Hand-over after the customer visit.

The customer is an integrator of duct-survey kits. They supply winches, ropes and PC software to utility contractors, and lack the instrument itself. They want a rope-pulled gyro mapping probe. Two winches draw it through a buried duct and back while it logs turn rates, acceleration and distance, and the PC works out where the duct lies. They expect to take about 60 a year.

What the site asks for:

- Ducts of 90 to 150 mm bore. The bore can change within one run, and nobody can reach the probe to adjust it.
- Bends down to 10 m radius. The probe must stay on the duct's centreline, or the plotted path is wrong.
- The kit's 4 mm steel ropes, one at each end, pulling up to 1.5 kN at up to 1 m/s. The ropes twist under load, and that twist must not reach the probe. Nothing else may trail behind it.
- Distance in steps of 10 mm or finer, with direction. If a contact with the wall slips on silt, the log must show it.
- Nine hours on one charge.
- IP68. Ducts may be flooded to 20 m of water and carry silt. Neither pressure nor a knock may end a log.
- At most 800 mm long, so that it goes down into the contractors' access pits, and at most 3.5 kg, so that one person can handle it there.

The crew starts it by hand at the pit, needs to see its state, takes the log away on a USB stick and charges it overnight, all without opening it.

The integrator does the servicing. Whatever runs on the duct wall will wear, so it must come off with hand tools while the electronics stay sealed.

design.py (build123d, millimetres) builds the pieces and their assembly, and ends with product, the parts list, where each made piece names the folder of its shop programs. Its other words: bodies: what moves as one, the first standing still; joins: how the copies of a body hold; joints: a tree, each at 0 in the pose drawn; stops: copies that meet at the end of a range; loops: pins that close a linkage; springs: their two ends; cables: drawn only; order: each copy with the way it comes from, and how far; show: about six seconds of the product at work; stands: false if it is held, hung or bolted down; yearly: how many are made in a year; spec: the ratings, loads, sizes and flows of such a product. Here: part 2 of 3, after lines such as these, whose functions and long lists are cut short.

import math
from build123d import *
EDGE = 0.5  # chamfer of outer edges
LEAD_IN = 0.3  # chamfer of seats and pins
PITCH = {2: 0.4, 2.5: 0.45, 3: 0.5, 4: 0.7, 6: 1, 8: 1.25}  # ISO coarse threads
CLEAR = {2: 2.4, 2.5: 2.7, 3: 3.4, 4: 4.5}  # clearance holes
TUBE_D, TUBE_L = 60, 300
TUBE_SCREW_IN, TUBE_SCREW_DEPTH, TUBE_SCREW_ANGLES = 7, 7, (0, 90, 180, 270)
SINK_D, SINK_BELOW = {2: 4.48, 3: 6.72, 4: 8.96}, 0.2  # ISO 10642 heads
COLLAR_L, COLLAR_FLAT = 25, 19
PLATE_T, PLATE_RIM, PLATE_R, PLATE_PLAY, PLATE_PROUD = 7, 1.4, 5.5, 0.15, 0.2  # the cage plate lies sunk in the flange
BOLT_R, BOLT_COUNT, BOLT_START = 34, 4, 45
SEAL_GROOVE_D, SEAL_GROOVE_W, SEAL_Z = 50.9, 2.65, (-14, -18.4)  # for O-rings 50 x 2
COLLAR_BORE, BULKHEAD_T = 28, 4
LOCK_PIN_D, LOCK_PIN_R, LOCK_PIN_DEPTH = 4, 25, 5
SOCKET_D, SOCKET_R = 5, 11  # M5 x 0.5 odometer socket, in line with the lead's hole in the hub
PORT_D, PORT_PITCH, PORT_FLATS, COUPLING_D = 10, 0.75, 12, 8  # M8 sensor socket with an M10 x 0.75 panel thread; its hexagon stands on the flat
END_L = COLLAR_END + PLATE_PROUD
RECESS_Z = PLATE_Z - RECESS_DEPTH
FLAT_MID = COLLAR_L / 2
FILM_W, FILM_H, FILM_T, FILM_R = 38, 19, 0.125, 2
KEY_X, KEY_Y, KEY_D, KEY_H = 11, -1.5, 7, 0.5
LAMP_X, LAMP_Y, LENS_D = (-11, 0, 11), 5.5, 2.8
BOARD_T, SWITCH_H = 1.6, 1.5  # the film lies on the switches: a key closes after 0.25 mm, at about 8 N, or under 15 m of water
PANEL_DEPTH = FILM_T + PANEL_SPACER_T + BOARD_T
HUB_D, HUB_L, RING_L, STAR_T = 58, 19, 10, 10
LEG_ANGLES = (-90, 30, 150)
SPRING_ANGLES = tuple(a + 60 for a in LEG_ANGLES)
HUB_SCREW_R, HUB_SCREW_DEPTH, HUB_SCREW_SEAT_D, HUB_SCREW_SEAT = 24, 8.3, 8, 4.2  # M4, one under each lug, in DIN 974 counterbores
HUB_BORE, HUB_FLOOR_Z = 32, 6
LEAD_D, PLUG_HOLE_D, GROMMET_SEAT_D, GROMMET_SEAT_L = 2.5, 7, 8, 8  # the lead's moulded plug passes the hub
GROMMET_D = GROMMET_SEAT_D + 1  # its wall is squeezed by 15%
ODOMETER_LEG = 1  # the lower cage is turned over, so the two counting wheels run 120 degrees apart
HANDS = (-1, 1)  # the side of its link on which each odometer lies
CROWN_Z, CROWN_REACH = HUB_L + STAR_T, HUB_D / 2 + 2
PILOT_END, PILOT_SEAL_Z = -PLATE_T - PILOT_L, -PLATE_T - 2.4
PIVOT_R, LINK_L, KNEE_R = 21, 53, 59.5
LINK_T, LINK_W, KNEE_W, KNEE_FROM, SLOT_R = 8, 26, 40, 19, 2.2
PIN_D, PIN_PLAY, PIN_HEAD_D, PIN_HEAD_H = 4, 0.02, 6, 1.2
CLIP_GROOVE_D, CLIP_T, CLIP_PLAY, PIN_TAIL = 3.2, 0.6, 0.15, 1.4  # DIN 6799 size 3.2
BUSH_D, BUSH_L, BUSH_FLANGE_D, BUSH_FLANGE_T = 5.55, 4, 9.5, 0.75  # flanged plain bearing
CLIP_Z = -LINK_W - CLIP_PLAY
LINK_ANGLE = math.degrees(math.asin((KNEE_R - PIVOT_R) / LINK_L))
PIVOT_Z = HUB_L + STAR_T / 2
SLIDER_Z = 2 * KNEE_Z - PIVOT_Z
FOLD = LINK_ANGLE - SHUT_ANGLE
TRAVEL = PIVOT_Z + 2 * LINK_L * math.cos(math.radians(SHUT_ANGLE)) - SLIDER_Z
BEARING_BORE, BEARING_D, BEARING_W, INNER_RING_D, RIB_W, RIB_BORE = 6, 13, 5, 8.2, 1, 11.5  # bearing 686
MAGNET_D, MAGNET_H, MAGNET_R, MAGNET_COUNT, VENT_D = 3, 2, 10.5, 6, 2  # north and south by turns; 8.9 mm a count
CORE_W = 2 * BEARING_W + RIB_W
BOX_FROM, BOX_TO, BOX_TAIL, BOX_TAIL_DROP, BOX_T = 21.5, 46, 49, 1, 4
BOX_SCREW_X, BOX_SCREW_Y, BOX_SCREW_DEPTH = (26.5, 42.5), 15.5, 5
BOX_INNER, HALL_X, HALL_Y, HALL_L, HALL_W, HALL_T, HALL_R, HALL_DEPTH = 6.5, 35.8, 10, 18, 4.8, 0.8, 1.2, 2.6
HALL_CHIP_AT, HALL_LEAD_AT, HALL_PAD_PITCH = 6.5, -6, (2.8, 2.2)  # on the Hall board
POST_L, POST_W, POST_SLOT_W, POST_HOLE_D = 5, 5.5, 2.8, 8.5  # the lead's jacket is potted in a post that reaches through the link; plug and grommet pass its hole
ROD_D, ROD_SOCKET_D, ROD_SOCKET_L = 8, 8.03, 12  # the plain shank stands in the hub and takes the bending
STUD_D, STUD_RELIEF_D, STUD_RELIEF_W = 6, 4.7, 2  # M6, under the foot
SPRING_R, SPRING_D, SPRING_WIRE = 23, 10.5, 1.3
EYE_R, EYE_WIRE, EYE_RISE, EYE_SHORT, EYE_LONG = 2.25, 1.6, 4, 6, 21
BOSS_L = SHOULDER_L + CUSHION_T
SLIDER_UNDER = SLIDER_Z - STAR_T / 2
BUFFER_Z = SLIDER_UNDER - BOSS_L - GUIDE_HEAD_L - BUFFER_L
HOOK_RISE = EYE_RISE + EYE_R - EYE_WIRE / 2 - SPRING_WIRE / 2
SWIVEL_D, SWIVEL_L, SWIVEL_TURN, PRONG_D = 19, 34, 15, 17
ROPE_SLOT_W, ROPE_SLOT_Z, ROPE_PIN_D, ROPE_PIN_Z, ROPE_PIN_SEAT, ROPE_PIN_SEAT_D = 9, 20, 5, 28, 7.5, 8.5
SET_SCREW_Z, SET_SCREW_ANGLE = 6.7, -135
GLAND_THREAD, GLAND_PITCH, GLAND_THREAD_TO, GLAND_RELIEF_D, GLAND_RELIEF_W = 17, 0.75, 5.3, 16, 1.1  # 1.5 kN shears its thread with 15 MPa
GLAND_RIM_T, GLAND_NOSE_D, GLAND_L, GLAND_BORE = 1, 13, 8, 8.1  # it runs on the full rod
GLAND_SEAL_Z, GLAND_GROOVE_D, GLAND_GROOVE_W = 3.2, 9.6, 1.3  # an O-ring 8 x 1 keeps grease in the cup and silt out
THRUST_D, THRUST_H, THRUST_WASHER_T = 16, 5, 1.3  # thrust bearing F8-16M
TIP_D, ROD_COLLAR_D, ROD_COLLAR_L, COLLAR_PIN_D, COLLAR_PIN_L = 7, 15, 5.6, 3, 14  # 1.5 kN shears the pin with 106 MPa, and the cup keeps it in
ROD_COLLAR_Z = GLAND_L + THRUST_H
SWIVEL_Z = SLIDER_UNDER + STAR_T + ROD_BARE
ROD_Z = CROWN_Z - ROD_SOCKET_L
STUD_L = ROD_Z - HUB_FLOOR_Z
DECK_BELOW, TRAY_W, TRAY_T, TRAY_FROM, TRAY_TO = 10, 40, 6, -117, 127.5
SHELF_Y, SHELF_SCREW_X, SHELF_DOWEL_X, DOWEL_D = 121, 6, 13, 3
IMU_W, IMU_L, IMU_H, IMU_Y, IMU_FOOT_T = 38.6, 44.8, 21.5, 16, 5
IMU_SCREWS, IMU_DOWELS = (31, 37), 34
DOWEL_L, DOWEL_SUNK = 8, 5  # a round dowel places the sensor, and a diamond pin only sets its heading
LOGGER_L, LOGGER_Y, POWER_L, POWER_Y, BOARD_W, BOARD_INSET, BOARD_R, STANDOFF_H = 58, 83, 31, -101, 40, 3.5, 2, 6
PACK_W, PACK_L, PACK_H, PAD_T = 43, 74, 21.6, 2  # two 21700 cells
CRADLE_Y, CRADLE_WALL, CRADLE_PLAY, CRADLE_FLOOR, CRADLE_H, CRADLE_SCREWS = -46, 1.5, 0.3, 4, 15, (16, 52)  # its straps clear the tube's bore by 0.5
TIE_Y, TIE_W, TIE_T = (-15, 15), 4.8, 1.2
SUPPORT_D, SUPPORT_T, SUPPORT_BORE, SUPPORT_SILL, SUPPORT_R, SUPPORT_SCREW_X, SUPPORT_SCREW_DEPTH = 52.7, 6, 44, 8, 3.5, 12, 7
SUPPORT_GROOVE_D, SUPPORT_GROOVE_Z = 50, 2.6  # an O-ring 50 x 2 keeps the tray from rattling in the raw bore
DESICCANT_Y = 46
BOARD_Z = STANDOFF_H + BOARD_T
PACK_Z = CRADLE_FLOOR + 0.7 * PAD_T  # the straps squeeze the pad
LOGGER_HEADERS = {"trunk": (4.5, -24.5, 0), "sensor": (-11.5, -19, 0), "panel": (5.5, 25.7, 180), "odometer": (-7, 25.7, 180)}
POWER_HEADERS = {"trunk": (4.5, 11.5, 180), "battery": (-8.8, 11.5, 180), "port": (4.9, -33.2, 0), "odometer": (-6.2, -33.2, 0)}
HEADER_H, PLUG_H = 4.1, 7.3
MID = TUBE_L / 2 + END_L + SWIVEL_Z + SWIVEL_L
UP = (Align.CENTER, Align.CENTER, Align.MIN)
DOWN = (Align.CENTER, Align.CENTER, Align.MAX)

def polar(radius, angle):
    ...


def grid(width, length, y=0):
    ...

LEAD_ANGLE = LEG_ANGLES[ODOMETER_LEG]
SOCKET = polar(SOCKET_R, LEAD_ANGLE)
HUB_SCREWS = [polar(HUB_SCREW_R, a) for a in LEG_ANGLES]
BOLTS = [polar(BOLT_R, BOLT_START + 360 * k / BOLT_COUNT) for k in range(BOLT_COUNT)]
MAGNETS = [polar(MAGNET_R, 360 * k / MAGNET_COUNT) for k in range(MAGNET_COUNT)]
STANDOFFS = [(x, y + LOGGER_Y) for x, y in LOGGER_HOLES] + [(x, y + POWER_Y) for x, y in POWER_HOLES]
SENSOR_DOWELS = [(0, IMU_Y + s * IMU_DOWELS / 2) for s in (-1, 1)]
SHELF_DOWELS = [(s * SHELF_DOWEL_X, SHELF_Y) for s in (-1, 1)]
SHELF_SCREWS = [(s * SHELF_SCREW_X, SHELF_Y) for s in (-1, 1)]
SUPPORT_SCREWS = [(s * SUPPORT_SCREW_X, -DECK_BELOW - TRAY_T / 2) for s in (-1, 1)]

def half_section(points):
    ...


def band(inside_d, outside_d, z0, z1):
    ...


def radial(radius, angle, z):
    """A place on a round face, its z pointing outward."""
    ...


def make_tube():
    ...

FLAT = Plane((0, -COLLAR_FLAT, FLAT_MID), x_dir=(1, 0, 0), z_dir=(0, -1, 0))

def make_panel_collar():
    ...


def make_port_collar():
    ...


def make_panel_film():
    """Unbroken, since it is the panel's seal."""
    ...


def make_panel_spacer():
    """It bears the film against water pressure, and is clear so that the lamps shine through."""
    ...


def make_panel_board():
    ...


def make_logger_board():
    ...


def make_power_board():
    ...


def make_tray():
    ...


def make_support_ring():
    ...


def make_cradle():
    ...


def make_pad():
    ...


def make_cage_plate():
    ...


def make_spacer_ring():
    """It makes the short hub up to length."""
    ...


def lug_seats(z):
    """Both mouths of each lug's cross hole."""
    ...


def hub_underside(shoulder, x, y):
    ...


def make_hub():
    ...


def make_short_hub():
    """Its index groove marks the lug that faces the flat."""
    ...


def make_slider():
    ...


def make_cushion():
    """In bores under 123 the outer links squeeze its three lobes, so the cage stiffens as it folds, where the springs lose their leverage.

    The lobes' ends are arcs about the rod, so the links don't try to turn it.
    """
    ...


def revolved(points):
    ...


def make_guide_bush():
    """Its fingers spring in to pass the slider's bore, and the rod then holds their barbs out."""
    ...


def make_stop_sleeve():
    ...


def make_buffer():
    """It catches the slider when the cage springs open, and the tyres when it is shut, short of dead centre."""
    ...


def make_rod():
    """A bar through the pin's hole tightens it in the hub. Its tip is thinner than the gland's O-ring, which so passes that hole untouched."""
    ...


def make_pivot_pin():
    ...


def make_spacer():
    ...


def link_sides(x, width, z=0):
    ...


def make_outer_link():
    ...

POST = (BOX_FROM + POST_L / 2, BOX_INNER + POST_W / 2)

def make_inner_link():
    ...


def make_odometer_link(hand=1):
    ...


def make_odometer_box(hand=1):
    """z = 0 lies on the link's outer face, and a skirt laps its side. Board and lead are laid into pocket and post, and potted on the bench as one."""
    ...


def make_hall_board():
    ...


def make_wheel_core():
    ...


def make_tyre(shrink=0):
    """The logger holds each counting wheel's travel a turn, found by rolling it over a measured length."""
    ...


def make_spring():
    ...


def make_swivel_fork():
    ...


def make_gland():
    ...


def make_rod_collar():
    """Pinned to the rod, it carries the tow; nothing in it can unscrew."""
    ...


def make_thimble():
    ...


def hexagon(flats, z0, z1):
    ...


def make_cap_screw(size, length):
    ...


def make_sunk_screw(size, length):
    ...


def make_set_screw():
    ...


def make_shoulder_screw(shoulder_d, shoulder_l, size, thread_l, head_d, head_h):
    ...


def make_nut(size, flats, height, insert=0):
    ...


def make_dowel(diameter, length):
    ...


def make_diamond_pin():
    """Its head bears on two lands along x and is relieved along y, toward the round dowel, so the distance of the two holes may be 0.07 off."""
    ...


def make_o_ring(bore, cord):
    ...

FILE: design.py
def make_e_clip():
    with BuildPart() as clip:
        with BuildSketch():
            Circle(3.5)
            Circle(CLIP_GROOVE_D / 2, mode=Mode.SUBTRACT)
            Polygon((0, -1.35), (1.2, -1.35), (4, -1.9), (4, 1.9), (1.2, 1.35), (0, 1.35), align=None, mode=Mode.SUBTRACT)
        extrude(amount=CLIP_T)
    return clip.part


def make_bush():
    bore, body = PIN_D / 2 + 0.02, BUSH_FLANGE_T - BUSH_L
    return revolved([(bore, body), (BUSH_D / 2, body, LEAD_IN), (BUSH_D / 2, 0), (BUSH_FLANGE_D / 2, 0), (BUSH_FLANGE_D / 2, BUSH_FLANGE_T), (bore, BUSH_FLANGE_T)])


def make_inner_ring():
    return revolved([(BEARING_BORE / 2, 0), (INNER_RING_D / 2, 0), (INNER_RING_D / 2, BEARING_W), (BEARING_BORE / 2, BEARING_W)])


def make_outer_ring():
    side = [(INNER_RING_D / 2 + 0.05, 0.3), (BEARING_D / 2 - 1.1, 0.3), (BEARING_D / 2 - 1.1, 0), (BEARING_D / 2, 0, 0.15)]
    return revolved(side + [(r, BEARING_W - z, *c) for r, z, *c in side[::-1]])


def make_thrust_race():
    """Housing washer, cage and balls."""
    ball = (THRUST_H - 2 * THRUST_WASHER_T) / 2
    with BuildPart() as race:
        revolve(band(ROD_D + 0.2, THRUST_D, 0, THRUST_WASHER_T), Axis.Z)
        revolve(band(ROD_D + 0.4, THRUST_D - 0.4, THRUST_WASHER_T + ball - 0.3, THRUST_WASHER_T + ball + 0.3), Axis.Z)
        with Locations(*[(*polar((ROD_D + THRUST_D) / 4, 40 * k), THRUST_WASHER_T + ball - 0.05) for k in range(9)]):
            Sphere(ball + 0.1, arc_size1=-75, arc_size2=72)
    return race.part


def make_thrust_washer():
    with BuildPart() as washer:
        revolve(band(ROD_D, THRUST_D - 0.2, 0, THRUST_WASHER_T), Axis.Z)
    return washer.part


def make_eye(length):
    neck = EYE_RISE - EYE_R + 0.2
    with BuildPart() as eye:
        revolve(half_section([(0, -length), (1.5, -length, LEAD_IN), (1.5, neck - 1), (0.6, neck), (0, neck)]), Axis.Z)
        with Locations((0, 0, EYE_RISE)):
            Torus(EYE_R, EYE_WIRE / 2, rotation=(90, 0, 0))
    return eye.part


def make_magnet():
    return revolved([(0, 0), (MAGNET_D / 2, 0, 0.15), (MAGNET_D / 2, MAGNET_H, 0.15), (0, MAGNET_H)])


def make_grommet():
    return revolved([(LEAD_D / 2, -GROMMET_SEAT_L), (GROMMET_D / 2, -GROMMET_SEAT_L, EDGE), (GROMMET_D / 2, 0), (2.5, 2), (LEAD_D / 2, 2)])


def make_hall_chip():
    with BuildPart() as chip:
        Box(2.9, 1.6, 1.2, align=UP)
        with Locations((-0.95, -1.1), (0, -1.1), (0.95, -1.1), (-0.95, 1.1), (0.95, 1.1)):
            Box(0.4, 0.7, 0.6, align=UP)
    return chip.part


SOCKET_BACK, SOCKET_FLANGE_T, SOCKET_NOSE_L, ODOMETER_PLUG_L = 7, 2, 4, 27
PORT_BACK, PORT_FLANGE_T = 12, 2


def make_odometer_socket():
    with BuildPart() as socket:
        revolve(half_section([(0, -SOCKET_BACK), (2, -SOCKET_BACK), (2, -BULKHEAD_T), (SOCKET_D / 2, -BULKHEAD_T), (SOCKET_D / 2, SOCKET_FLANGE_T + SOCKET_NOSE_L, LEAD_IN), (0, SOCKET_FLANGE_T + SOCKET_NOSE_L)]), Axis.Z)
        hexagon(7, 0, SOCKET_FLANGE_T)
    return socket.part


def make_odometer_plug():
    return revolved([(0, SOCKET_NOSE_L), (SOCKET_D / 2, SOCKET_NOSE_L), (SOCKET_D / 2, 0), (3.25, 0, LEAD_IN), (3.25, 7), (3, 7), (3, 16), (2, ODOMETER_PLUG_L), (0, ODOMETER_PLUG_L)])


def make_port():
    with BuildPart() as port:
        revolve(half_section([(0, -PORT_BACK), (4, -PORT_BACK), (4, -7), (PORT_D / 2, -7), (PORT_D / 2, 0), (0, 0)]), Axis.Z)
        hexagon(PORT_FLATS, 0, PORT_FLANGE_T)
        with Locations((0, 0, PORT_FLANGE_T)):
            Hole(COUPLING_D / 2, PORT_FLANGE_T + 5)
    return port.part


def make_port_cap():
    with BuildPart() as cap:
        revolve(half_section([(0, -6), (COUPLING_D / 2, -6, EDGE), (COUPLING_D / 2, 0), (4.7, 0), (4.7, 2, EDGE), (0, 2)]), Axis.Z)
        with Locations((0, 0, 2)):
            Box(10, 1.2, 1, align=DOWN, rotation=(0, 0, 25), mode=Mode.SUBTRACT)
    return cap.part


def make_dome(diameter):
    return revolved([(0, 0), (diameter / 2, 0), (diameter / 2, KEY_H, 0.35), (0, KEY_H)])


def make_switch():
    with BuildPart() as switch:
        Box(5.2, 5.2, 0.8, align=UP)
        Cylinder(1, SWITCH_H, align=UP)
    return switch.part


def make_header(ways, side_entry=False):
    """A JST GH header with its keyed plug in place. Side entry is from -y."""
    width = 1.25 * (ways - 1) + 4.5
    with BuildPart() as header:
        with Locations((0, -0.4 if side_entry else 0.4)):
            Box(width, 4.2, HEADER_H, align=UP)
            if side_entry:
                with Locations((0, -2.1, 0.5)):
                    Box(width - 2, 3, HEADER_H - 1, align=(Align.CENTER, Align.MAX, Align.MIN))
            else:
                Box(width - 2, 3.2, PLUG_H, align=UP)
    return header.part


def make_standoff():
    with BuildPart() as standoff:
        hexagon(4.5, 0, STANDOFF_H)
        Cylinder(1.25, 5, align=DOWN)
        with Locations((0, 0, STANDOFF_H)):
            Hole(1.25, 4.5)
    return standoff.part


IMU_PLUG_Y, IMU_PLUG_X, IMU_PLUG_H = 14, -4, 5


def make_imu():
    with BuildPart() as imu:
        with BuildSketch():
            RectangleRounded(IMU_W, IMU_L, 3)
        extrude(amount=IMU_H)
        chamfer(imu.edges().group_by(Axis.Z)[-1], 1)
        with BuildSketch(Plane.XY.offset(IMU_FOOT_T)):
            with Locations(*grid(IMU_SCREWS[0] + 7, IMU_SCREWS[1] + 7)):
                RectangleRounded(14, 14, 3.5)
        extrude(amount=IMU_H, mode=Mode.SUBTRACT)
        with Locations(*grid(*IMU_SCREWS)):
            Hole(CLEAR[3] / 2, IMU_FOOT_T)
        with Locations((0, -IMU_DOWELS / 2), (0, IMU_DOWELS / 2)):
            Hole(DOWEL_D / 2 + 0.01, 4)
        with Locations((IMU_PLUG_X, IMU_PLUG_Y, IMU_H)):
            Box(12, 8, IMU_PLUG_H, align=UP)
    return imu.part


def make_pack():
    with BuildPart() as pack:
        with BuildSketch(Plane.XZ):
            with Locations((0, PACK_H / 2)):
                SlotOverall(PACK_W, PACK_H)
        extrude(amount=PACK_L / 2, both=True)
        chamfer([e for f in pack.faces().filter_by(Plane.XZ) for e in f.edges()], 0.6)
    return pack.part


def make_strap():
    """A cable tie drawn round pack and cradle."""
    side = PACK_W / 2 + CRADLE_PLAY + CRADLE_WALL
    top, low = PACK_Z + PACK_H, TIE_T + 0.4
    with BuildPart() as strap:
        with BuildSketch(Plane.XZ) as loop:
            for grow, mode in ((TIE_T, Mode.ADD), (0, Mode.SUBTRACT)):
                with BuildSketch(mode=Mode.PRIVATE) as turn:
                    with Locations((0, (top + low) / 2)):
                        Rectangle(2 * (side + grow), top - low + 2 * grow)
                    fillet(turn.vertices().group_by(Axis.Y)[-1], top - CRADLE_H + grow)
                    if grow:
                        fillet(turn.vertices().group_by(Axis.Y)[0], grow)
                add(turn.sketch, mode=mode)
        extrude(amount=TIE_W / 2, both=True)
    return strap.part


def make_desiccant():
    with BuildPart() as sachet:
        Box(28, 14, 5, align=UP)
        fillet(sachet.edges().filter_by(Axis.X), 2)
    return sachet.part


# ---------------------------------------------------------------- places

ENDS = [Pos(0, 0, MID) * Rot(0, turn, 0) * Pos(0, 0, TUBE_L / 2) for turn in (0, 180)]
CAGES = [end * Pos(0, 0, END_L) for end in ENDS]
LEGS = [cage * Rot(0, 0, a) for cage in CAGES for a in LEG_ANGLES]
INNER = [leg * Pos(PIVOT_R, 0, PIVOT_Z) * Rot(0, LINK_ANGLE - 90, 0) * Rot(180, 0, 0) for leg in LEGS]
OUTER = [leg * Pos(PIVOT_R, 0, SLIDER_Z) * Rot(0, 90 - LINK_ANGLE, 0) for leg in LEGS]
WHEELS = [link * link_sides(LINK_L, 0)[1] for link in INNER]
COUNTING = [ODOMETER_LEG, 3 + ODOMETER_LEG]
PLAIN = [i for i in range(len(LEGS)) if i not in COUNTING]
BOXES = [INNER[i] * Pos(0, 0, LINK_T / 2) for i in COUNTING]
HALLS = [box * Pos(HALL_X, hand * HALL_Y, HALL_DEPTH) * Rot(180, 0, 0) for box, hand in zip(BOXES, HANDS)]
CORES = [wheel * Rot(180 if i == COUNTING[0] else 0, 0, 0) for i, wheel in enumerate(WHEELS)]  # the magnets face the box
PINS = [link * link_sides(0, LINK_W)[1] for link in INNER + OUTER]
ARMS = [cage * Rot(0, 0, a) * Pos(SPRING_R, 0, 0) for cage in CAGES for a in SPRING_ANGLES]
BUSHES = ([cage * seat for cage in CAGES for seat in lug_seats(PIVOT_Z)] + [cage * seat for cage in CAGES for seat in lug_seats(SLIDER_Z)]
          + [link * seat for link in OUTER for seat in link_sides(LINK_L, LINK_W)])
BEARINGS = [wheel * Pos(0, 0, z) for wheel in WHEELS for z in (-CORE_W / 2, RIB_W / 2)]
SPACERS = [wheel * Rot(turn, 0, 0) * Pos(0, 0, CORE_W / 2) for wheel in WHEELS for turn in (180, 0)]
SWIVELS = [cage * Pos(0, 0, SWIVEL_Z) * Rot(0, 0, SWIVEL_TURN) for cage in CAGES]
ROD_COLLARS = [cage * Pos(0, 0, SWIVEL_Z + ROD_COLLAR_Z) for cage in CAGES]
TUBE_SCREWS = [end * radial(TUBE_D / 2 - SINK_BELOW, a, -TUBE_SCREW_IN) for end in ENDS for a in TUBE_SCREW_ANGLES]
BULKHEADS = [end * Pos(*SOCKET, RECESS_Z) for end in ENDS]
PANEL = ENDS[0] * FLAT.location
PANEL_HEADER = PANEL * Pos(0, 0, -PANEL_DEPTH) * Rot(0, 180, 0)
PORT = ENDS[1] * FLAT.location
TEST_PLUG = ENDS[1] * radial(TUBE_D / 2 - 2 * SINK_BELOW, 90, FLAT_MID)
DECK = Pos(0, DECK_BELOW, MID) * Rot(90, 0, 0)
SUPPORT = DECK * Pos(0, TRAY_FROM, DECK_BELOW) * Rot(90, 0, 0)
ON_LOGGER = {name: DECK * Pos(x, LOGGER_Y + y, BOARD_Z) * Rot(0, 0, turn) for name, (x, y, turn) in LOGGER_HEADERS.items()}
ON_POWER = {name: DECK * Pos(x, POWER_Y + y, BOARD_Z) * Rot(0, 0, turn) for name, (x, y, turn) in POWER_HEADERS.items()}

if __name__ == "__main__":
    plate, rod, sleeve, buffer, slider, guide, spring = make_cage_plate(), make_rod(), make_stop_sleeve(), make_buffer(), make_slider(), make_guide_bush(), make_spring()
    cushion, inner, outer, hall_board, hall_chip = make_cushion(), make_inner_link(), make_outer_link(), make_hall_board(), make_hall_chip()
    pin, clip, bush, spacer, core, tyre, magnet = make_pivot_pin(), make_e_clip(), make_bush(), make_spacer(), make_wheel_core(), make_tyre(), make_magnet()
    axle, axle_nut, inner_ring, outer_ring = make_shoulder_screw(PIN_D, KNEE_W, 3, 5, 6, 3), make_nut(3, 5.5, 2.4, 1.6), make_inner_ring(), make_outer_ring()
    short_eye, long_eye, eye_nut, hub_screw, ring_screw = make_eye(EYE_SHORT), make_eye(EYE_LONG), make_nut(3, 5.5, 1.5), make_cap_screw(4, 10), make_cap_screw(4, 10 + RING_L)
    rod_collar, collar_pin, rod_seal = make_rod_collar(), make_dowel(COLLAR_PIN_D, COLLAR_PIN_L), make_o_ring(ROD_D, 1)
    fork, gland, thimble, race, washer, set_screw = make_swivel_fork(), make_gland(), make_thimble(), make_thrust_race(), make_thrust_washer(), make_set_screw()
    rope_pin = make_shoulder_screw(ROPE_PIN_D, ROPE_PIN_SEAT + ROPE_SLOT_W / 2, 4, 4, 8, 3)
    grommet, seal, pilot_seal, socket, plug = make_grommet(), make_o_ring(50, 2), make_o_ring(35, 1.5), make_odometer_socket(), make_odometer_plug()
    sunk_screw, flange_screw, box_screw, board_screw = make_sunk_screw(3, 8), make_cap_screw(4, 14), make_sunk_screw(2, 8), make_cap_screw(2.5, 5)
    tray_screw, sensor_screw, dowel, standoff, strap = make_cap_screw(3, 12), make_cap_screw(3, 10), make_dowel(DOWEL_D, DOWEL_L), make_standoff(), make_strap()
    switch, lens, trunk, top_header, side_header, odometer_header = make_switch(), make_dome(LENS_D), make_header(10), make_header(6), make_header(6, True), make_header(4, True)
    assembly = Compound(children=[
        Pos(0, 0, MID) * make_tube(),  # Tube-1
        ENDS[0] * make_panel_collar(),  # Panel collar-1
        ENDS[1] * make_port_collar(),  # Port collar-1
        *[end * Pos(0, 0, z) * seal for end in ENDS for z in SEAL_Z],  # Tube seal
        *[place * sunk_screw for place in TUBE_SCREWS],  # Tube screw
        TEST_PLUG * make_sunk_screw(4, 8),  # Test plug-1
        PORT * make_port(),  # Port socket-1
        PORT * Pos(0, 0, PORT_FLANGE_T) * make_port_cap(),  # Port cap-1
        *[place * socket for place in BULKHEADS],  # Odometer socket
        *[place * Pos(0, 0, SOCKET_FLANGE_T) * plug for place in BULKHEADS],  # Odometer plug
        PANEL * Pos(0, 0, -PANEL_DEPTH) * make_panel_board(),  # Panel board-1
        *[PANEL * Pos(x, KEY_Y, BOARD_T - PANEL_DEPTH) * switch for x in (-KEY_X, KEY_X)],  # Key switch
        PANEL * Pos(0, 0, BOARD_T - PANEL_DEPTH) * make_panel_spacer(),  # Panel spacer-1
        PANEL * Pos(0, 0, -FILM_T) * make_panel_film(),  # Panel film-1
        PANEL * Pos(-KEY_X, KEY_Y) * make_dome(KEY_D),  # Record key-1
        PANEL * Pos(KEY_X, KEY_Y) * make_dome(KEY_D),  # Power key-1
        *[PANEL * Pos(x, LAMP_Y) * lens for x in LAMP_X],  # Lamp lens
        DECK * make_tray(),  # Chassis tray-1
        *[DECK * Pos(*p, -TRAY_T - 4) * dowel for p in SHELF_DOWELS],  # Tray dowel
        *[DECK * Pos(*p) * tray_screw for p in SHELF_SCREWS],  # Tray screw
        DECK * Pos(*SENSOR_DOWELS[0], -DOWEL_SUNK) * dowel,  # Sensor dowel-1
        DECK * Pos(*SENSOR_DOWELS[1], -DOWEL_SUNK) * make_diamond_pin(),  # Sensor diamond pin-1
        DECK * Pos(0, IMU_Y) * make_imu(),  # Inertial sensor-1
        *[DECK * Pos(*p, IMU_FOOT_T) * sensor_screw for p in grid(*IMU_SCREWS, IMU_Y)],  # Sensor screw
        *[DECK * Pos(*p) * standoff for p in STANDOFFS],  # Standoff
        DECK * Pos(0, LOGGER_Y, STANDOFF_H) * make_logger_board(),  # Logger board-1
        DECK * Pos(0, POWER_Y, STANDOFF_H) * make_power_board(),  # Power board-1
        *[DECK * Pos(*p, BOARD_Z) * board_screw for p in STANDOFFS],  # Board screw
        *[place * trunk for place in (ON_LOGGER["trunk"], ON_POWER["trunk"])],  # Trunk connector
        *[place * top_header for place in (ON_LOGGER["sensor"], PANEL_HEADER)],  # Top connector
        *[place * side_header for place in (ON_LOGGER["panel"], ON_POWER["port"])],  # Side connector
        *[place * odometer_header for place in (ON_LOGGER["odometer"], ON_POWER["odometer"])],  # Odometer connector
        ON_POWER["battery"] * make_header(3),  # Battery connector-1
        DECK * Pos(0, CRADLE_Y) * make_cradle(),  # Battery cradle-1
        *[DECK * Pos(*p, CRADLE_FLOOR - SINK_BELOW) * sunk_screw for p in grid(*CRADLE_SCREWS, CRADLE_Y)],  # Cradle screw
        DECK * Pos(0, CRADLE_Y, CRADLE_FLOOR) * make_pad(),  # Battery pad-1
        DECK * Pos(0, CRADLE_Y, PACK_Z) * make_pack(),  # Battery pack-1
        *[DECK * Pos(0, CRADLE_Y + y) * strap for y in TIE_Y],  # Battery strap
        DECK * Pos(0, DESICCANT_Y) * make_desiccant(),  # Desiccant-1
        SUPPORT * make_support_ring(),  # Support ring-1
        SUPPORT * Pos(0, 0, SUPPORT_GROOVE_Z) * seal,  # Support O-ring-1
        *[SUPPORT * Pos(*p, SUPPORT_T) * tray_screw for p in SUPPORT_SCREWS],  # Support screw
        *[cage * plate for cage in CAGES],  # Cage plate
        *[cage * Pos(0, 0, PILOT_SEAL_Z) * pilot_seal for cage in CAGES],  # Pilot seal
        *[end * Pos(*p, COLLAR_L) * Rot(180, 0, 0) * flange_screw for end in ENDS for p in BOLTS],  # Flange screw
        CAGES[0] * Pos(0, LOCK_PIN_R, -11.5) * make_dowel(LOCK_PIN_D, 16),  # Short lock pin-1
        CAGES[1] * Pos(0, LOCK_PIN_R, -11.5) * make_dowel(LOCK_PIN_D, 16 + RING_L),  # Long lock pin-1
        CAGES[0] * make_hub(),  # Hub-1
        CAGES[1] * make_short_hub(),  # Short hub-1
        CAGES[1] * make_spacer_ring(),  # Spacer ring-1
        *[CAGES[0] * hub_underside(HUB_SCREW_SEAT - PLATE_T, *p) * hub_screw for p in HUB_SCREWS],  # Hub screw
        *[CAGES[1] * hub_underside(HUB_SCREW_SEAT - PLATE_T, *p) * ring_screw for p in HUB_SCREWS],  # Ring screw
        *[cage * Pos(0, 0, ROD_Z) * rod for cage in CAGES],  # Rod
        *[cage * Pos(0, 0, CROWN_Z) * sleeve for cage in CAGES],  # Stop sleeve
        *[cage * Pos(0, 0, BUFFER_Z) * buffer for cage in CAGES],  # Buffer
        *[cage * Pos(0, 0, SLIDER_UNDER) * slider for cage in CAGES],  # Slider
        *[cage * Pos(0, 0, SLIDER_UNDER - BOSS_L) * cushion for cage in CAGES],  # Cushion
        *[cage * Pos(0, 0, SLIDER_UNDER - BOSS_L) * guide for cage in CAGES],  # Guide bush
        *[arm * Pos(0, 0, CROWN_Z) * short_eye for arm in ARMS],  # Hub eye
        *[arm * Pos(0, 0, SLIDER_UNDER) * Rot(180, 0, 0) * long_eye for arm in ARMS],  # Slider eye
        *[arm * Pos(0, 0, SLIDER_UNDER + STAR_T) * eye_nut for arm in ARMS],  # Eye nut
        *[arm * Pos(0, 0, CROWN_Z + HOOK_RISE) * Rot(0, 0, 90) * spring for arm in ARMS],  # Spring
        *[place * bush for place in BUSHES],  # Pivot bush
        *[INNER[i] * inner for i in PLAIN],  # Inner link
        INNER[COUNTING[0]] * make_odometer_link(HANDS[0]),  # Upper odometer link-1
        INNER[COUNTING[1]] * make_odometer_link(HANDS[1]),  # Odometer link-1
        *[link * outer for link in OUTER],  # Outer link
        *[place * pin for place in PINS],  # Pivot pin
        *[place * Pos(0, 0, CLIP_Z - CLIP_T) * Rot(0, 0, 90) * clip for place in PINS],  # Pin clip
        *[wheel * Pos(0, 0, KNEE_W / 2) * axle for wheel in WHEELS],  # Axle
        *[wheel * Pos(0, 0, -KNEE_W / 2) * Rot(180, 0, 0) * axle_nut for wheel in WHEELS],  # Axle nut
        *[place * spacer for place in SPACERS],  # Wheel spacer
        *[place * inner_ring for place in BEARINGS],  # Bearing inner ring
        *[place * outer_ring for place in BEARINGS],  # Bearing outer ring
        *[place * core for place in CORES],  # Wheel core
        *[wheel * tyre for wheel in WHEELS],  # Tyre
        *[CORES[i] * Pos(*p, CORE_W / 2 - MAGNET_H) * magnet for i in COUNTING for p in MAGNETS],  # Magnet
        *[place * hall_board for place in HALLS],  # Hall board
        *[place * Pos(HALL_CHIP_AT, 0, HALL_T) * hall_chip for place in HALLS],  # Hall sensor
        *[cage * Pos(*SOCKET, CROWN_Z) * grommet for cage in CAGES],  # Lead grommet
        BOXES[0] * make_odometer_box(HANDS[0]),  # Upper odometer box-1
        BOXES[1] * make_odometer_box(HANDS[1]),  # Odometer box-1
        *[place * Pos(x, hand * BOX_SCREW_Y, BOX_T) * box_screw for place, hand in zip(BOXES, HANDS) for x in BOX_SCREW_X],  # Box screw
        *[place * gland for place in SWIVELS],  # Swivel gland
        *[place * Pos(0, 0, GLAND_SEAL_Z) * rod_seal for place in SWIVELS],  # Swivel seal
        *[place * Pos(0, 0, GLAND_L) * race for place in SWIVELS],  # Thrust race
        *[place * Pos(0, 0, GLAND_L + THRUST_H - THRUST_WASHER_T) * washer for place in SWIVELS],  # Thrust washer
        *[place * rod_collar for place in ROD_COLLARS],  # Rod collar
        *[place * radial(-COLLAR_PIN_L / 2, 0, ROD_COLLAR_L / 2) * collar_pin for place in ROD_COLLARS],  # Collar pin
        *[place * fork for place in SWIVELS],  # Swivel fork
        *[place * radial(GLAND_NOSE_D / 2 + 3, SET_SCREW_ANGLE, SET_SCREW_Z) * set_screw for place in SWIVELS],  # Set screw
        *[place * radial(ROPE_PIN_SEAT, 0, ROPE_PIN_Z) * rope_pin for place in SWIVELS],  # Rope pin
        *[place * radial(0, 0, ROPE_PIN_Z) * thimble for place in SWIVELS],  # Thimble
    ])


# ---------------------------------------------------------------- product

def at(place, x=0, y=0, z=0):
    return [round(v, 4) for v in (place * Pos(x, y, z)).position]


def way(place, x=0, y=0, z=1):
    return [round(v, 6) for v in (place * Pos(x, y, z)).position - place.position]


def copies(name, first, count=1):
    """Names of count copies, from the one with index first (counted from 0)."""
    return [f"{name}-{first + k + 1}" for k in range(count)]


def copy(name, index=0):
    return f"{name}-{index + 1}"


def thread(male, d, pitch, start, end):
    start, end = (p if isinstance(p, tuple) else (0, 0, p) for p in (start, end))
    return {"male": male, "d": d, "pitch": pitch, "from": list(start), "to": list(end)}


def made(folder, material, finish, **more):
    return {"folder": folder, "material": material, "finish": finish, **more}

def unit(name, material, finish, **more):
    return {"bought": name, "material": material, "finish": finish, **more}


def standard(name):
    return {"bought": name, "material": "stainless steel 304", "finish": "stainless steel"}


def put(names, place=None, direction=(0, 0, 1), travel=20):
    step = {"put": [names] if isinstance(names, str) else names}
    return step if place is None else {**step, "from": way(place, *direction), "travel": travel}


AL_6061, AL_7075, STAINLESS, ACETAL, SILVER = "aluminium 6061-T6", "aluminium 7075-T6", "stainless steel 303", "acetal (POM)", "aluminium"
SPRING_STEEL = "stainless spring steel 301"
WHEEL_BEARING = "BEARING 686 2RS, radial play MC5"
THRUST_BEARING = "thrust ball bearing F8-16M 8 x 16 x 5, stainless, static rating 4 kN"
SIDES, HUBS, LOCK_PINS = ("upper", "lower"), ("Hub-1", "Short hub-1"), ("Short lock pin-1", "Long lock pin-1")
ODOMETER_LINKS, ODOMETER_BOXES = ("Upper odometer link-1", "Odometer link-1"), ("Upper odometer box-1", "Odometer box-1")
INNER_LINKS = [ODOMETER_LINKS[COUNTING.index(i)] if i in COUNTING else copy("Inner link", PLAIN.index(i)) for i in range(len(LEGS))]
X_WAY, Y_WAY, BACK = (1, 0, 0), (0, 1, 0), (0, 0, -1)

pieces = {
    "Tube": made("tube", AL_6061, "#c9cbcb anodised aluminium"),
    "Panel collar": made("panel_collar", AL_6061, SILVER),
    "Port collar": made("port_collar", AL_6061, SILVER),
    "Panel film": made("panel_film", "PET", "#3b3f7d plastic"),  # clear film, dyed but for a window over each lamp
    "Panel spacer": made("panel_spacer", "acrylic", "clear"),
    "Panel board": made("panel_board", "FR4", "green plastic"),
    "Logger board": made("logger_board", "FR4", "green plastic"),
    "Power board": made("power_board", "FR4", "green plastic"),
    "Hall board": made("hall_board", "FR4", "green plastic"),
    "Chassis tray": made("chassis_tray", AL_6061, SILVER),
    "Support ring": made("support_ring", ACETAL, "white plastic"),
    "Battery cradle": made("battery_cradle", "PETG", "black plastic"),
    "Battery pad": made("battery_pad", "foam", "black rubber"),
    "Cage plate": made("cage_plate", AL_6061, SILVER),
    "Hub": made("hub", AL_7075, SILVER, threads=[thread(False, STUD_D, PITCH[STUD_D], ROD_Z, HUB_FLOOR_Z)]),
    "Short hub": made("short_hub", AL_7075, SILVER, threads=[thread(False, STUD_D, PITCH[STUD_D], ROD_Z, HUB_FLOOR_Z)]),
    "Spacer ring": made("spacer_ring", AL_6061, "gold"),
    "Rod": made("rod", "stainless steel 17-4PH", "stainless steel", threads=[thread(True, STUD_D, PITCH[STUD_D], -STUD_RELIEF_W, -STUD_L)]),  # bar in condition H1025
    "Rod collar": made("rod_collar", STAINLESS, "stainless steel"),
    "Stop sleeve": made("stop_sleeve", ACETAL, "black plastic"),
    "Buffer": made("buffer", "TPU", "black rubber"),
    "Slider": made("slider", AL_7075, SILVER, threads=[thread(False, 3, PITCH[3], (*polar(SPRING_R, a), 0), (*polar(SPRING_R, a), STAR_T)) for a in SPRING_ANGLES]),
    "Cushion": made("cushion", "rubber NBR", "black rubber"),
    "Guide bush": made("guide_bush", ACETAL, "black plastic"),
    "Spring": made("spring", SPRING_STEEL, "stainless steel"),
    "Inner link": made("inner_link", AL_7075, SILVER),
    "Odometer link": made("odometer_link", AL_7075, SILVER),
    "Upper odometer link": made("upper_odometer_link", AL_7075, SILVER),
    "Outer link": made("outer_link", AL_7075, SILVER),
    "Pivot pin": made("pivot_pin", STAINLESS, "stainless steel"),
    "Wheel spacer": made("wheel_spacer", STAINLESS, "stainless steel"),
    "Wheel core": made("wheel_core", AL_6061, SILVER),
    "Tyre": made("tyre", "TPU", "#ddd09c plastic"),
    "Odometer box": made("odometer_box", AL_6061, SILVER),
    "Upper odometer box": made("upper_odometer_box", AL_6061, SILVER),
    "Swivel fork": made("swivel_fork", STAINLESS, "stainless steel", threads=[thread(False, GLAND_THREAD, GLAND_PITCH, GLAND_RIM_T, GLAND_THREAD_TO)]),
    "Swivel gland": made("swivel_gland", "phosphor bronze", "nickel", threads=[thread(True, GLAND_THREAD, GLAND_PITCH, GLAND_RIM_T + GLAND_RELIEF_W, GLAND_THREAD_TO)]),
    "Thimble": made("thimble", "phosphor bronze", "nickel"),
    "Tube screw": standard("ISO10642 M3x8"),
    "Cradle screw": standard("ISO10642 M3x8"),
    "Flange screw": standard("ISO4762 M4x14"),
    "Tray screw": standard("ISO4762 M3x12"),
    "Support screw": standard("ISO4762 M3x12"),
    "Sensor screw": standard("ISO4762 M3x10"),
    "Board screw": standard("ISO4762 M2.5x5"),
    "Box screw": standard("ISO10642 M2x8"),
    "Set screw": standard("ISO4026 M2.5x3"),
    "Tray dowel": standard("ISO2338 3x8"),
    "Sensor dowel": standard("ISO2338 3x8"),
    "Sensor diamond pin": unit("diamond locating dowel pin 3 x 8, ground, shank m6, head g6", "stainless steel 304", "stainless steel"),
    "Long lock pin": standard("ISO2338 4x26"),
    "Short lock pin": standard("ISO2338 4x16"),
    "Collar pin": standard("ISO2338 3x14"),
    "Hub screw": standard("ISO4762 M4x10"),
    "Ring screw": standard("ISO4762 M4x20"),
    "Eye nut": standard("ISO4035 M3"),
    "Axle nut": standard("ISO10511 M3"),
    "Pin clip": standard("DIN6799 3.2"),
    "Bearing inner ring": unit(WHEEL_BEARING, "stainless steel 420", "stainless steel"),
    "Bearing outer ring": unit(WHEEL_BEARING, "stainless steel 420", "stainless steel"),
    "Magnet": {"bought": "MAGNET 3x2"},
    "Tube seal": unit("ORING 50x2", "rubber NBR", "black rubber"),
    "Support O-ring": unit("ORING 50x2", "rubber NBR", "black rubber"),
    "Pilot seal": unit("ORING 35x1.5", "rubber NBR", "black rubber"),
    "Swivel seal": unit("ORING 8x1", "rubber NBR", "black rubber"),
    "Test plug": unit("countersunk sealing screw M4 x 8 with O-ring", "stainless steel 304", "stainless steel", threads=[thread(True, 4, PITCH[4], -2.5, -8)]),
    "Axle": unit("shoulder screw 4 x 40, thread M3 x 5, A2-70", "stainless steel 304", "stainless steel", threads=[thread(True, 3, PITCH[3], -KNEE_W, -KNEE_W - 5)]),
    "Rope pin": unit("low head shoulder screw 5 x 12, thread M4 x 4, A2-70", "stainless steel 304", "stainless steel", threads=[thread(True, 4, PITCH[4], -12, -16)]),
    "Hub eye": unit("eye screw M3 x 6, stainless spring anchor", "stainless steel 304", "stainless steel", threads=[thread(True, 3, PITCH[3], 1, -EYE_SHORT)]),
    "Slider eye": unit("eye screw M3 x 21, stainless spring anchor", "stainless steel 304", "stainless steel", threads=[thread(True, 3, PITCH[3], 1, -EYE_LONG)]),
    "Pivot bush": unit("flanged polymer plain bush 4 x 5.5 x 4", ACETAL, "dark grey plastic"),
    "Thrust race": unit(THRUST_BEARING, "stainless steel 420", "stainless steel"),
    "Thrust washer": unit(THRUST_BEARING, "stainless steel 420", "stainless steel"),
    "Standoff": unit("hex standoff M2.5 x 6 male-female", "brass C360", "brass", threads=[thread(True, 2.5, PITCH[2.5], 0, -5), thread(False, 2.5, PITCH[2.5], STANDOFF_H, STANDOFF_H - 4.5)]),
    "Inertial sensor": unit("MEMS inertial unit, 3 gyros and 3 accelerometers 10 g, RS-422, 5 V 1.5 W, with plug", AL_6061, "#e8641b paint", grams=55),
    "Battery pack": unit("Li-ion battery pack 2S 21700 7.2 V 5 Ah with protection board and thermistor", "PVC", "#2a63b8 plastic", grams=145),
    "Battery strap": unit("cable tie 4.8 x 200", "PA6", "white plastic"),
    "Desiccant": unit("silica gel sachet 1 g, self-adhesive", "card", "white plastic", grams=1),
    "Lead grommet": unit("sealing grommet for a 2.5 mm cable in an 8 mm hole", "rubber NBR", "grey rubber"),  # it stays on the lead
    "Hall sensor": unit("two-channel Hall latch TMAG5110, SOT-23-5, 5 V 0.03 W", "bakelite", "black plastic"),
    "Odometer socket": unit("sensor socket M5 4 pin IP68 with seal, keyed", "brass C360", "nickel", grams=2, threads=[thread(True, SOCKET_D, 0.5, 0, -BULKHEAD_T), thread(True, SOCKET_D, 0.5, SOCKET_FLANGE_T, SOCKET_FLANGE_T + SOCKET_NOSE_L)]),
    "Odometer plug": unit("sensor plug M5 4 pin IP68, keyed, straight, moulded onto its 2.5 mm PUR lead", "brass C360", "black plastic", grams=3, threads=[thread(False, SOCKET_D, 0.5, 0, SOCKET_NOSE_L)]),
    "Port socket": unit("panel socket M8 6 pin IP68 with seal and 12 mm hexagon, keyed, 1.5 A, for USB stick and charger 8.4 V 0.7 A", "brass C360", "nickel", grams=5,
                        threads=[thread(True, PORT_D, PORT_PITCH, 0, -7), thread(False, COUPLING_D, 1, PORT_FLANGE_T, -5)]),
    "Port cap": unit("screw cap with seal for the M8 socket", "brass C360", "nickel", grams=3, threads=[thread(True, COUPLING_D, 1, 0, -6)]),
    "Key switch": unit("tactile switch 5.2 x 5.2 x 1.5, 3.4 N, 12 V 50 mA", "PA6", "stainless steel"),
    "Record key": unit("self-adhesive key dome 7, soft polyurethane", "TPU", "#9db4e6 plastic"),
    "Power key": unit("self-adhesive key dome 7, soft polyurethane", "TPU", "#a04a7c plastic"),
    "Lamp lens": unit("self-adhesive lens dome 2.8, opal", "PC", "white plastic"),
    "Trunk connector": unit("JST GH 10 way top entry header and plug, 1 A", "PA6", "#efe8d5 plastic"),
    "Top connector": unit("JST GH 6 way top entry header and plug, 1 A", "PA6", "#efe8d5 plastic"),
    "Side connector": unit("JST GH 6 way side entry header and plug, 1 A", "PA6", "#efe8d5 plastic"),
    "Odometer connector": unit("JST GH 4 way side entry header and plug, 1 A", "PA6", "#efe8d5 plastic"),
    "Battery connector": unit("JST GH 3 way top entry header and plug, 1 A", "PA6", "#efe8d5 plastic"),
}

bodies, joints, loops, stops, springs = {"housing": ["Tube-1"]}, [], [], [], []
LOGGER_PLUGS = ["Trunk connector-1", "Top connector-1", "Side connector-1", "Odometer connector-1"]
POWER_PLUGS = ["Trunk connector-2", "Battery connector-1", "Side connector-2", "Odometer connector-2"]
SENSOR_PINS = ["Sensor dowel-1", "Sensor diamond pin-1"]
PANEL_DOMES = ["Record key-1", "Power key-1", *copies("Lamp lens", 0, 3)]
# All screws and eyes go in with medium thread locker, which isn't listed
# Each header and its plug are drawn as one piece; only the header is soldered
joins = [
    *[[name, "Logger board-1", "solder"] for name in LOGGER_PLUGS],
    *[[name, "Power board-1", "solder"] for name in POWER_PLUGS],
    *[[name, "Panel board-1", "solder"] for name in ("Top connector-2", *copies("Key switch", 0, 2))],
    *[[name, "Panel film-1", "glue"] for name in (*PANEL_DOMES, "Panel spacer-1")],
    ["Panel spacer-1", "Panel board-1", "glue"],
    ["Panel board-1", "Panel collar-1", "glue"],  # the sealant lies 5.5 wide and more under the board, and fills the gap round all three layers
    ["Desiccant-1", "Chassis tray-1", "glue"],
    ["Battery pad-1", "Battery cradle-1", "glue"],
    *[[name, "Battery cradle-1", "tie"] for name in copies("Battery strap", 0, 2)],
    *[[name, "Panel collar-1", "press"] for name in copies("Tray dowel", 0, 2)],
    *[[name, "Chassis tray-1", "press"] for name in SENSOR_PINS],
    *[[name, copy("Cage plate", end), "press"] for end, name in enumerate(LOCK_PINS)],
]


def wheel_steps(i):
    """Tyre, bearings with their spacers and, on a counting wheel, the magnets."""
    steps = [put(copy("Wheel core", i)), {"put": [copy("Tyre", i)], "in_place": "poured"}]  # moulded round the core
    for n in (2 * i, 2 * i + 1):
        bearing = [put([copy("Bearing outer ring", n), copy("Bearing inner ring", n)]), put(copy("Wheel spacer", n), SPACERS[n], travel=8)]
        steps += [{"group": f"bearing {n + 1}", "steps": bearing}, put(f"@bearing {n + 1}", SPACERS[n], travel=10)]
    if i in COUNTING:
        steps.append(put(copies("Magnet", MAGNET_COUNT * COUNTING.index(i), MAGNET_COUNT), CORES[i], travel=6))
    return steps


def bush_steps(first, count):
    return [put(copy("Pivot bush", n), BUSHES[n], travel=5) for n in range(first, first + count)]


def pin_steps(n):
    return [put(copy("Pivot pin", n), PINS[n], travel=32), put(copy("Pin clip", n), PINS[n], (0, -1, 0), 10)]


def leg_steps(i):
    steps = [put(INNER_LINKS[i], INNER[i], X_WAY, 15), *pin_steps(i),
             {"group": f"outer link {i + 1}", "steps": [put(copy("Outer link", i)), *bush_steps(24 + 2 * i, 2)]}, put(f"@outer link {i + 1}", OUTER[i]), *pin_steps(6 + i),
             {"group": f"wheel {i + 1}", "steps": wheel_steps(i)}, put(f"@wheel {i + 1}", LEGS[i], X_WAY, 30),
             put(copy("Axle", i), WHEELS[i], travel=48), put(copy("Axle nut", i), WHEELS[i], BACK, 8)]
    if i in COUNTING:
        end = COUNTING.index(i)
        board = [put(copy("Hall board", end)), put(copy("Hall sensor", end), HALLS[end], travel=5)]
        odometer = [put(ODOMETER_BOXES[end]), {"group": f"Hall board {end + 1}", "steps": board}, put(f"@Hall board {end + 1}", HALLS[end], travel=12)]
        steps += [{"group": f"odometer {end + 1}", "steps": odometer}, put(f"@odometer {end + 1}", BOXES[end]), put(copies("Box screw", 2 * end, 2), BOXES[end], travel=12)]
    return steps


def cage_steps(end):
    cage, swivel, legs = CAGES[end], SWIVELS[end], range(3 * end, 3 * end + 3)
    slider_steps = [put(copy("Slider", end)), put(copy("Cushion", end), cage, BACK, 12), put(copy("Guide bush", end), cage, BACK, 22), *bush_steps(12 + 6 * end, 6),
                    put(copies("Slider eye", 3 * end, 3), cage, BACK, 25), put(copies("Eye nut", 3 * end, 3), cage, travel=14)]
    plate_steps = [put(copy("Cage plate", end)), put(LOCK_PINS[end], cage, BACK, 30)]
    gland_steps = [put(copy("Swivel gland", end)), put(copy("Swivel seal", end), cage, BACK, 6)]
    return [
        put(HUBS[end]), *([put("Spacer ring-1", cage, BACK, 25)] if end else []), {"group": f"{SIDES[end]} plate", "steps": plate_steps}, put(f"@{SIDES[end]} plate", cage, BACK, 30),
        put(copies(("Hub screw", "Ring screw")[end], 0, 3), cage, BACK, 30), put(copy("Pilot seal", end), cage, BACK, 8),
        *bush_steps(6 * end, 6), put(copy("Rod", end), cage, travel=25), put(copies("Hub eye", 3 * end, 3), cage, travel=10),
        put(copy("Stop sleeve", end), cage, travel=120), put(copy("Buffer", end), cage, travel=90),
        {"group": f"{SIDES[end]} slider", "steps": slider_steps}, put(f"@{SIDES[end]} slider", cage, travel=78),
        *[put(copy("Spring", i), ARMS[i], X_WAY) for i in legs],  # the open hooks are pulled 4 mm over their eyes
        *[step for i in legs for step in leg_steps(i)],
        {"group": f"{SIDES[end]} gland", "steps": gland_steps}, put(f"@{SIDES[end]} gland", cage, travel=22), put([copy("Thrust race", end), copy("Thrust washer", end)], cage, travel=12),
        put(copy("Rod collar", end), cage, travel=8), put(copy("Collar pin", end), cage, X_WAY, 16),
        put(copy("Swivel fork", end), cage), put(copy("Set screw", end), swivel * radial(0, SET_SCREW_ANGLE, 0), travel=6),
        put(copy("Thimble", end), cage, travel=14), put(copy("Rope pin", end), swivel, X_WAY),
    ]


for end, (side, cage, swivel) in enumerate(zip(SIDES, CAGES, SWIVELS)):
    slider_body = f"{side} slider"
    bodies[slider_body] = [copy("Slider", end), copy("Cushion", end), copy("Guide bush", end), *copies("Pivot bush", 12 + 6 * end, 6), *copies("Slider eye", 3 * end, 3), *copies("Eye nut", 3 * end, 3)]
    bodies[f"{side} swivel"] = [copy(name, end) for name in ("Swivel fork", "Swivel gland", "Swivel seal", "Thrust race", "Set screw", "Rope pin")]
    bodies[f"{side} thimble"] = [copy("Thimble", end)]
    joints += [{"name": f"{side} fold", "type": "slide", "on": "housing", "moves": slider_body, "at": at(cage, z=SLIDER_Z), "axis": way(cage), "range": [0, TRAVEL], "holds_by": "load"},
               {"name": f"{side} twist", "type": "hinge", "on": "housing", "moves": f"{side} swivel", "at": at(swivel, z=GLAND_L / 2), "axis": way(cage)},
               {"name": f"{side} rope swing", "type": "hinge", "on": f"{side} swivel", "moves": f"{side} thimble", "at": at(swivel, z=ROPE_PIN_Z), "axis": way(swivel, *X_WAY)}]
    stops += [{"joint": f"{side} fold", "at": 0, "between": [copy("Guide bush", end), copy("Buffer", end)]},
              {"joint": f"{side} fold", "at": TRAVEL, "between": [copy("Tyre", 3 * end), copy("Buffer", end)]}]
    joins += [[copy("Guide bush", end), copy("Slider", end), "snap"], [copy("Cushion", end), copy("Slider", end), "press"], [copy("Buffer", end), copy("Rod", end), "press"]]
    joins += [[copy("Collar pin", end), copy("Rod", end), "press"], [copy("Lead grommet", end), HUBS[end], "press"]]
    joins += [[copy("Rod", end), HUBS[end], "glue"]]  # tightened on its foot; the thread locker also seals the plug's room
    joins += [[name, HUBS[end], "press"] for name in copies("Pivot bush", 6 * end, 6)] + [[name, copy("Slider", end), "press"] for name in copies("Pivot bush", 12 + 6 * end, 6)]
    for k in range(3):
        i, leg = 3 * end + k, f"{side} {k + 1}"
        axis = way(LEGS[i], *Y_WAY)
        bodies[f"inner link {leg}"] = [INNER_LINKS[i], *[copy(name, i) for name in ("Pivot pin", "Pin clip", "Axle", "Axle nut")], *copies("Wheel spacer", 2 * i, 2), *copies("Bearing inner ring", 2 * i, 2)]
        bodies[f"outer link {leg}"] = [copy("Outer link", i), copy("Pivot pin", 6 + i), copy("Pin clip", 6 + i), *copies("Pivot bush", 24 + 2 * i, 2)]
        bodies[f"wheel {leg}"] = [copy("Wheel core", i), copy("Tyre", i), *copies("Bearing outer ring", 2 * i, 2)]
        if i in COUNTING:
            bodies[f"inner link {leg}"] += [copy("Hall board", end), copy("Hall sensor", end), ODOMETER_BOXES[end], *copies("Box screw", 2 * end, 2)]
            bodies[f"wheel {leg}"] += copies("Magnet", MAGNET_COUNT * end, MAGNET_COUNT)
            joins += [[copy("Hall sensor", end), copy("Hall board", end), "solder"], [copy("Hall board", end), ODOMETER_BOXES[end], "glue"]]  # the resin that fills pocket and post isn't drawn
            joins += [[name, copy("Wheel core", i), "glue"] for name in copies("Magnet", MAGNET_COUNT * end, MAGNET_COUNT)]
        joins += [[copy("Tyre", i), copy("Wheel core", i), "overmould"]] + [[name, copy("Wheel core", i), "press"] for name in copies("Bearing outer ring", 2 * i, 2)]
        joins += [[copy("Wheel spacer", n), copy("Bearing inner ring", n), "glue"] for n in (2 * i, 2 * i + 1)]  # retaining compound keeps the spacers captive
        joins += [[name, copy("Outer link", i), "press"] for name in copies("Pivot bush", 24 + 2 * i, 2)]
        joints += [{"name": f"pivot {leg}", "type": "hinge", "on": "housing", "moves": f"inner link {leg}", "at": at(INNER[i]), "axis": axis, "range": [-FOLD, 0]},
                   {"name": f"knee {leg}", "type": "hinge", "on": f"inner link {leg}", "moves": f"outer link {leg}", "at": at(WHEELS[i]), "axis": axis, "range": [0, 2 * FOLD]},
                   {"name": f"spin {leg}", "type": "hinge", "on": f"inner link {leg}", "moves": f"wheel {leg}", "at": at(WHEELS[i]), "axis": axis}]
        loops.append({"between": [f"outer link {leg}", slider_body], "at": at(OUTER[i]), "axis": axis})
        springs.append({"copy": copy("Spring", i), "from": ["housing", at(ARMS[i], z=CROWN_Z + HOOK_RISE)], "to": [slider_body, at(ARMS[i], z=SLIDER_UNDER - HOOK_RISE)]})

order = [
    put("Panel collar-1"),
    put("Odometer socket-1", ENDS[0], travel=15),
    {"group": "panel", "steps": [put("Panel board-1"), put(copies("Key switch", 0, 2), PANEL, travel=5), put("Top connector-2", PANEL, BACK, 5),
                                 put("Panel spacer-1", PANEL), put("Panel film-1", PANEL), put(PANEL_DOMES, PANEL)]},
    put("@panel", PANEL, travel=25),
    put(copies("Tube seal", 0, 2), ENDS[0], BACK, 30), put(copies("Tray dowel", 0, 2), DECK),
    {"group": "chassis", "steps": [
        put("Chassis tray-1"), put(SENSOR_PINS, DECK), put("Inertial sensor-1", DECK), put(copies("Sensor screw", 0, 4), DECK, travel=30),
        put("Battery cradle-1", DECK), put(copies("Cradle screw", 0, 4), DECK), put("Battery pad-1", DECK), put("Battery pack-1", DECK, travel=30),
        {"put": copies("Battery strap", 0, 2), "in_place": "tied"}, put(copies("Standoff", 0, 8), DECK),
        {"group": "logger", "steps": [put("Logger board-1"), put(LOGGER_PLUGS, DECK)]}, put("@logger", DECK),
        {"group": "power", "steps": [put("Power board-1"), put(POWER_PLUGS, DECK)]}, put("@power", DECK),
        put(copies("Board screw", 0, 8), DECK), put("Desiccant-1", DECK, travel=30), put("Support ring-1", SUPPORT, travel=30), put(copies("Support screw", 0, 2), SUPPORT),
        put("Support O-ring-1", SUPPORT, travel=8)]},
    put("@chassis", DECK, travel=50), put(copies("Tray screw", 0, 2), DECK, travel=30),
    put("Tube-1", ENDS[0], BACK, TUBE_L),
    {"group": "port collar", "steps": [put("Port collar-1"), put("Odometer socket-2", ENDS[1], travel=15), put("Port socket-1", PORT, travel=25), put("Port cap-1", PORT), put(copies("Tube seal", 2, 2), ENDS[1], BACK, 15)]},
    put("@port collar", ENDS[1], travel=30),
    *[put(copy("Tube screw", n), place, travel=12) for n, place in enumerate(TUBE_SCREWS)],
    put("Test plug-1", TEST_PLUG, travel=12),
]
# The odometer's plug goes through the link, twice round the stop sleeve and through the hub. The coil gives up 80 mm of lead, so the cage is held clear
# while fingers screw the plug home. The lead is drawn back into its coil as the cage comes down, and the grommet is pushed in last
for end, side in enumerate(SIDES):
    order += [{"group": f"{side} cage", "steps": cage_steps(end)}, put(copy("Odometer plug", end), CAGES[end], travel=12), put(f"@{side} cage", CAGES[end], travel=60),
              *[{"put": [copy("Flange screw", BOLT_COUNT * end + k)], "path": [way(CAGES[end], z=-16), way(CAGES[end], 2 * x, 2 * y, 0)]} for k, (x, y) in enumerate(BOLTS)],
              put(copy("Lead grommet", end), CAGES[end], travel=10)]


def point(body, place, position, direction):
    return [body, at(place, *position), way(place, *direction)]


def inside(d, finish, *points):
    return {"d": d, "finish": finish, "through": [point("housing", *p) for p in points]}


def coil(place, radius, start, end, z0, z1):
    """Points of a service loop about the place's axis, from one angle to another."""
    count, climb = math.ceil(abs(end - start) / 90), (z1 - z0) / (radius * math.radians(abs(end - start)))
    angles = [start + (end - start) * k / count for k in range(count + 1)]
    return [(place, (*polar(radius, a), z0 + (z1 - z0) * k / count), (*polar(1, a + math.copysign(90, end - start)), climb)) for k, a in enumerate(angles)]


def hall_lead(end):
    """The jacket is unbroken from the plug's moulding to the resin in the box's post. A coil round the stop sleeve takes up the fold, and pays out when the cage is lifted off."""
    body, cage, box = f"inner link {SIDES[end]} {ODOMETER_LEG + 1}", CAGES[end], BOXES[end]
    post, loop = (POST[0], HANDS[end] * POST[1]), [LEAD_ANGLE + HANDS[end] * a for a in LEAD_LOOP_ANGLES]
    outside = [(BULKHEADS[end], (0, 0, SOCKET_FLANGE_T + ODOMETER_PLUG_L), (0, 0, 1)), (cage, (*SOCKET, CROWN_Z + 2), (0, 0, 1)), *coil(cage, LEAD_LOOP_R, *loop, *LEAD_LOOP_Z)]
    wires = [{"d": LEAD_D, "finish": "black rubber", "through": [point("housing", *p) for p in outside] + [point(body, box, (*post, z), (0, 0, 1)) for z in (-LINK_T - 1, -1)]}]
    for (u, v), (x, y), colour in zip(grid(1, 1), grid(*HALL_PAD_PITCH), CORE_COLOURS):
        wires.append({"d": CORE_WIRE_D, "finish": f"{colour} rubber", "through": [
            point(body, box, (post[0] + u, post[1] - v, -1), (0, 0, 1)), point(body, box, (post[0] + POST_L / 2, post[1] - v, 0.6 - u / 2), X_WAY), point(body, HALLS[end], (HALL_LEAD_AT + x, y, HALL_T), BACK)]})
    return wires


def socket_wires(socket, straight, header, ways, loop=None):
    """A socket's single wires to their plug. With a service loop (first and last angle), the port collar hangs clear of the tube's mouth while they are plugged."""
    return [inside(0.9, "grey rubber", *[(socket, (*polar(1.2, 360 * k / ways), -back), BACK) for back in straight],
                   *(coil(ENDS[1], SLACK_R, *loop, SLACK_Z + x + (loop[1] - loop[0]) / 360 * SLACK_PITCH, SLACK_Z + x) if loop else []),
                   (header, (x, *SIDE_EXIT[1:]), Y_WAY)) for k, x in enumerate(WAYS[ways])]


TOP_EXIT, SIDE_EXIT, OVER = (0, 0.4, PLUG_H), (0, -5.5, 2), 31
SLACK_R, SLACK_Z, SLACK_PITCH = 10, -1, 5  # service loops in the port collar
LEAD_LOOP_R, LEAD_LOOP_ANGLES, LEAD_LOOP_Z = 14, (70, 640), (CROWN_Z + 13, CROWN_Z + 20)
CORE_WIRE_D, CORE_COLOURS = 0.7, ("brown", "blue", "black", "white")
WAYS = {n: [1.25 * (k - (n - 1) / 2) for k in range(n)] for n in (3, 4, 6)}
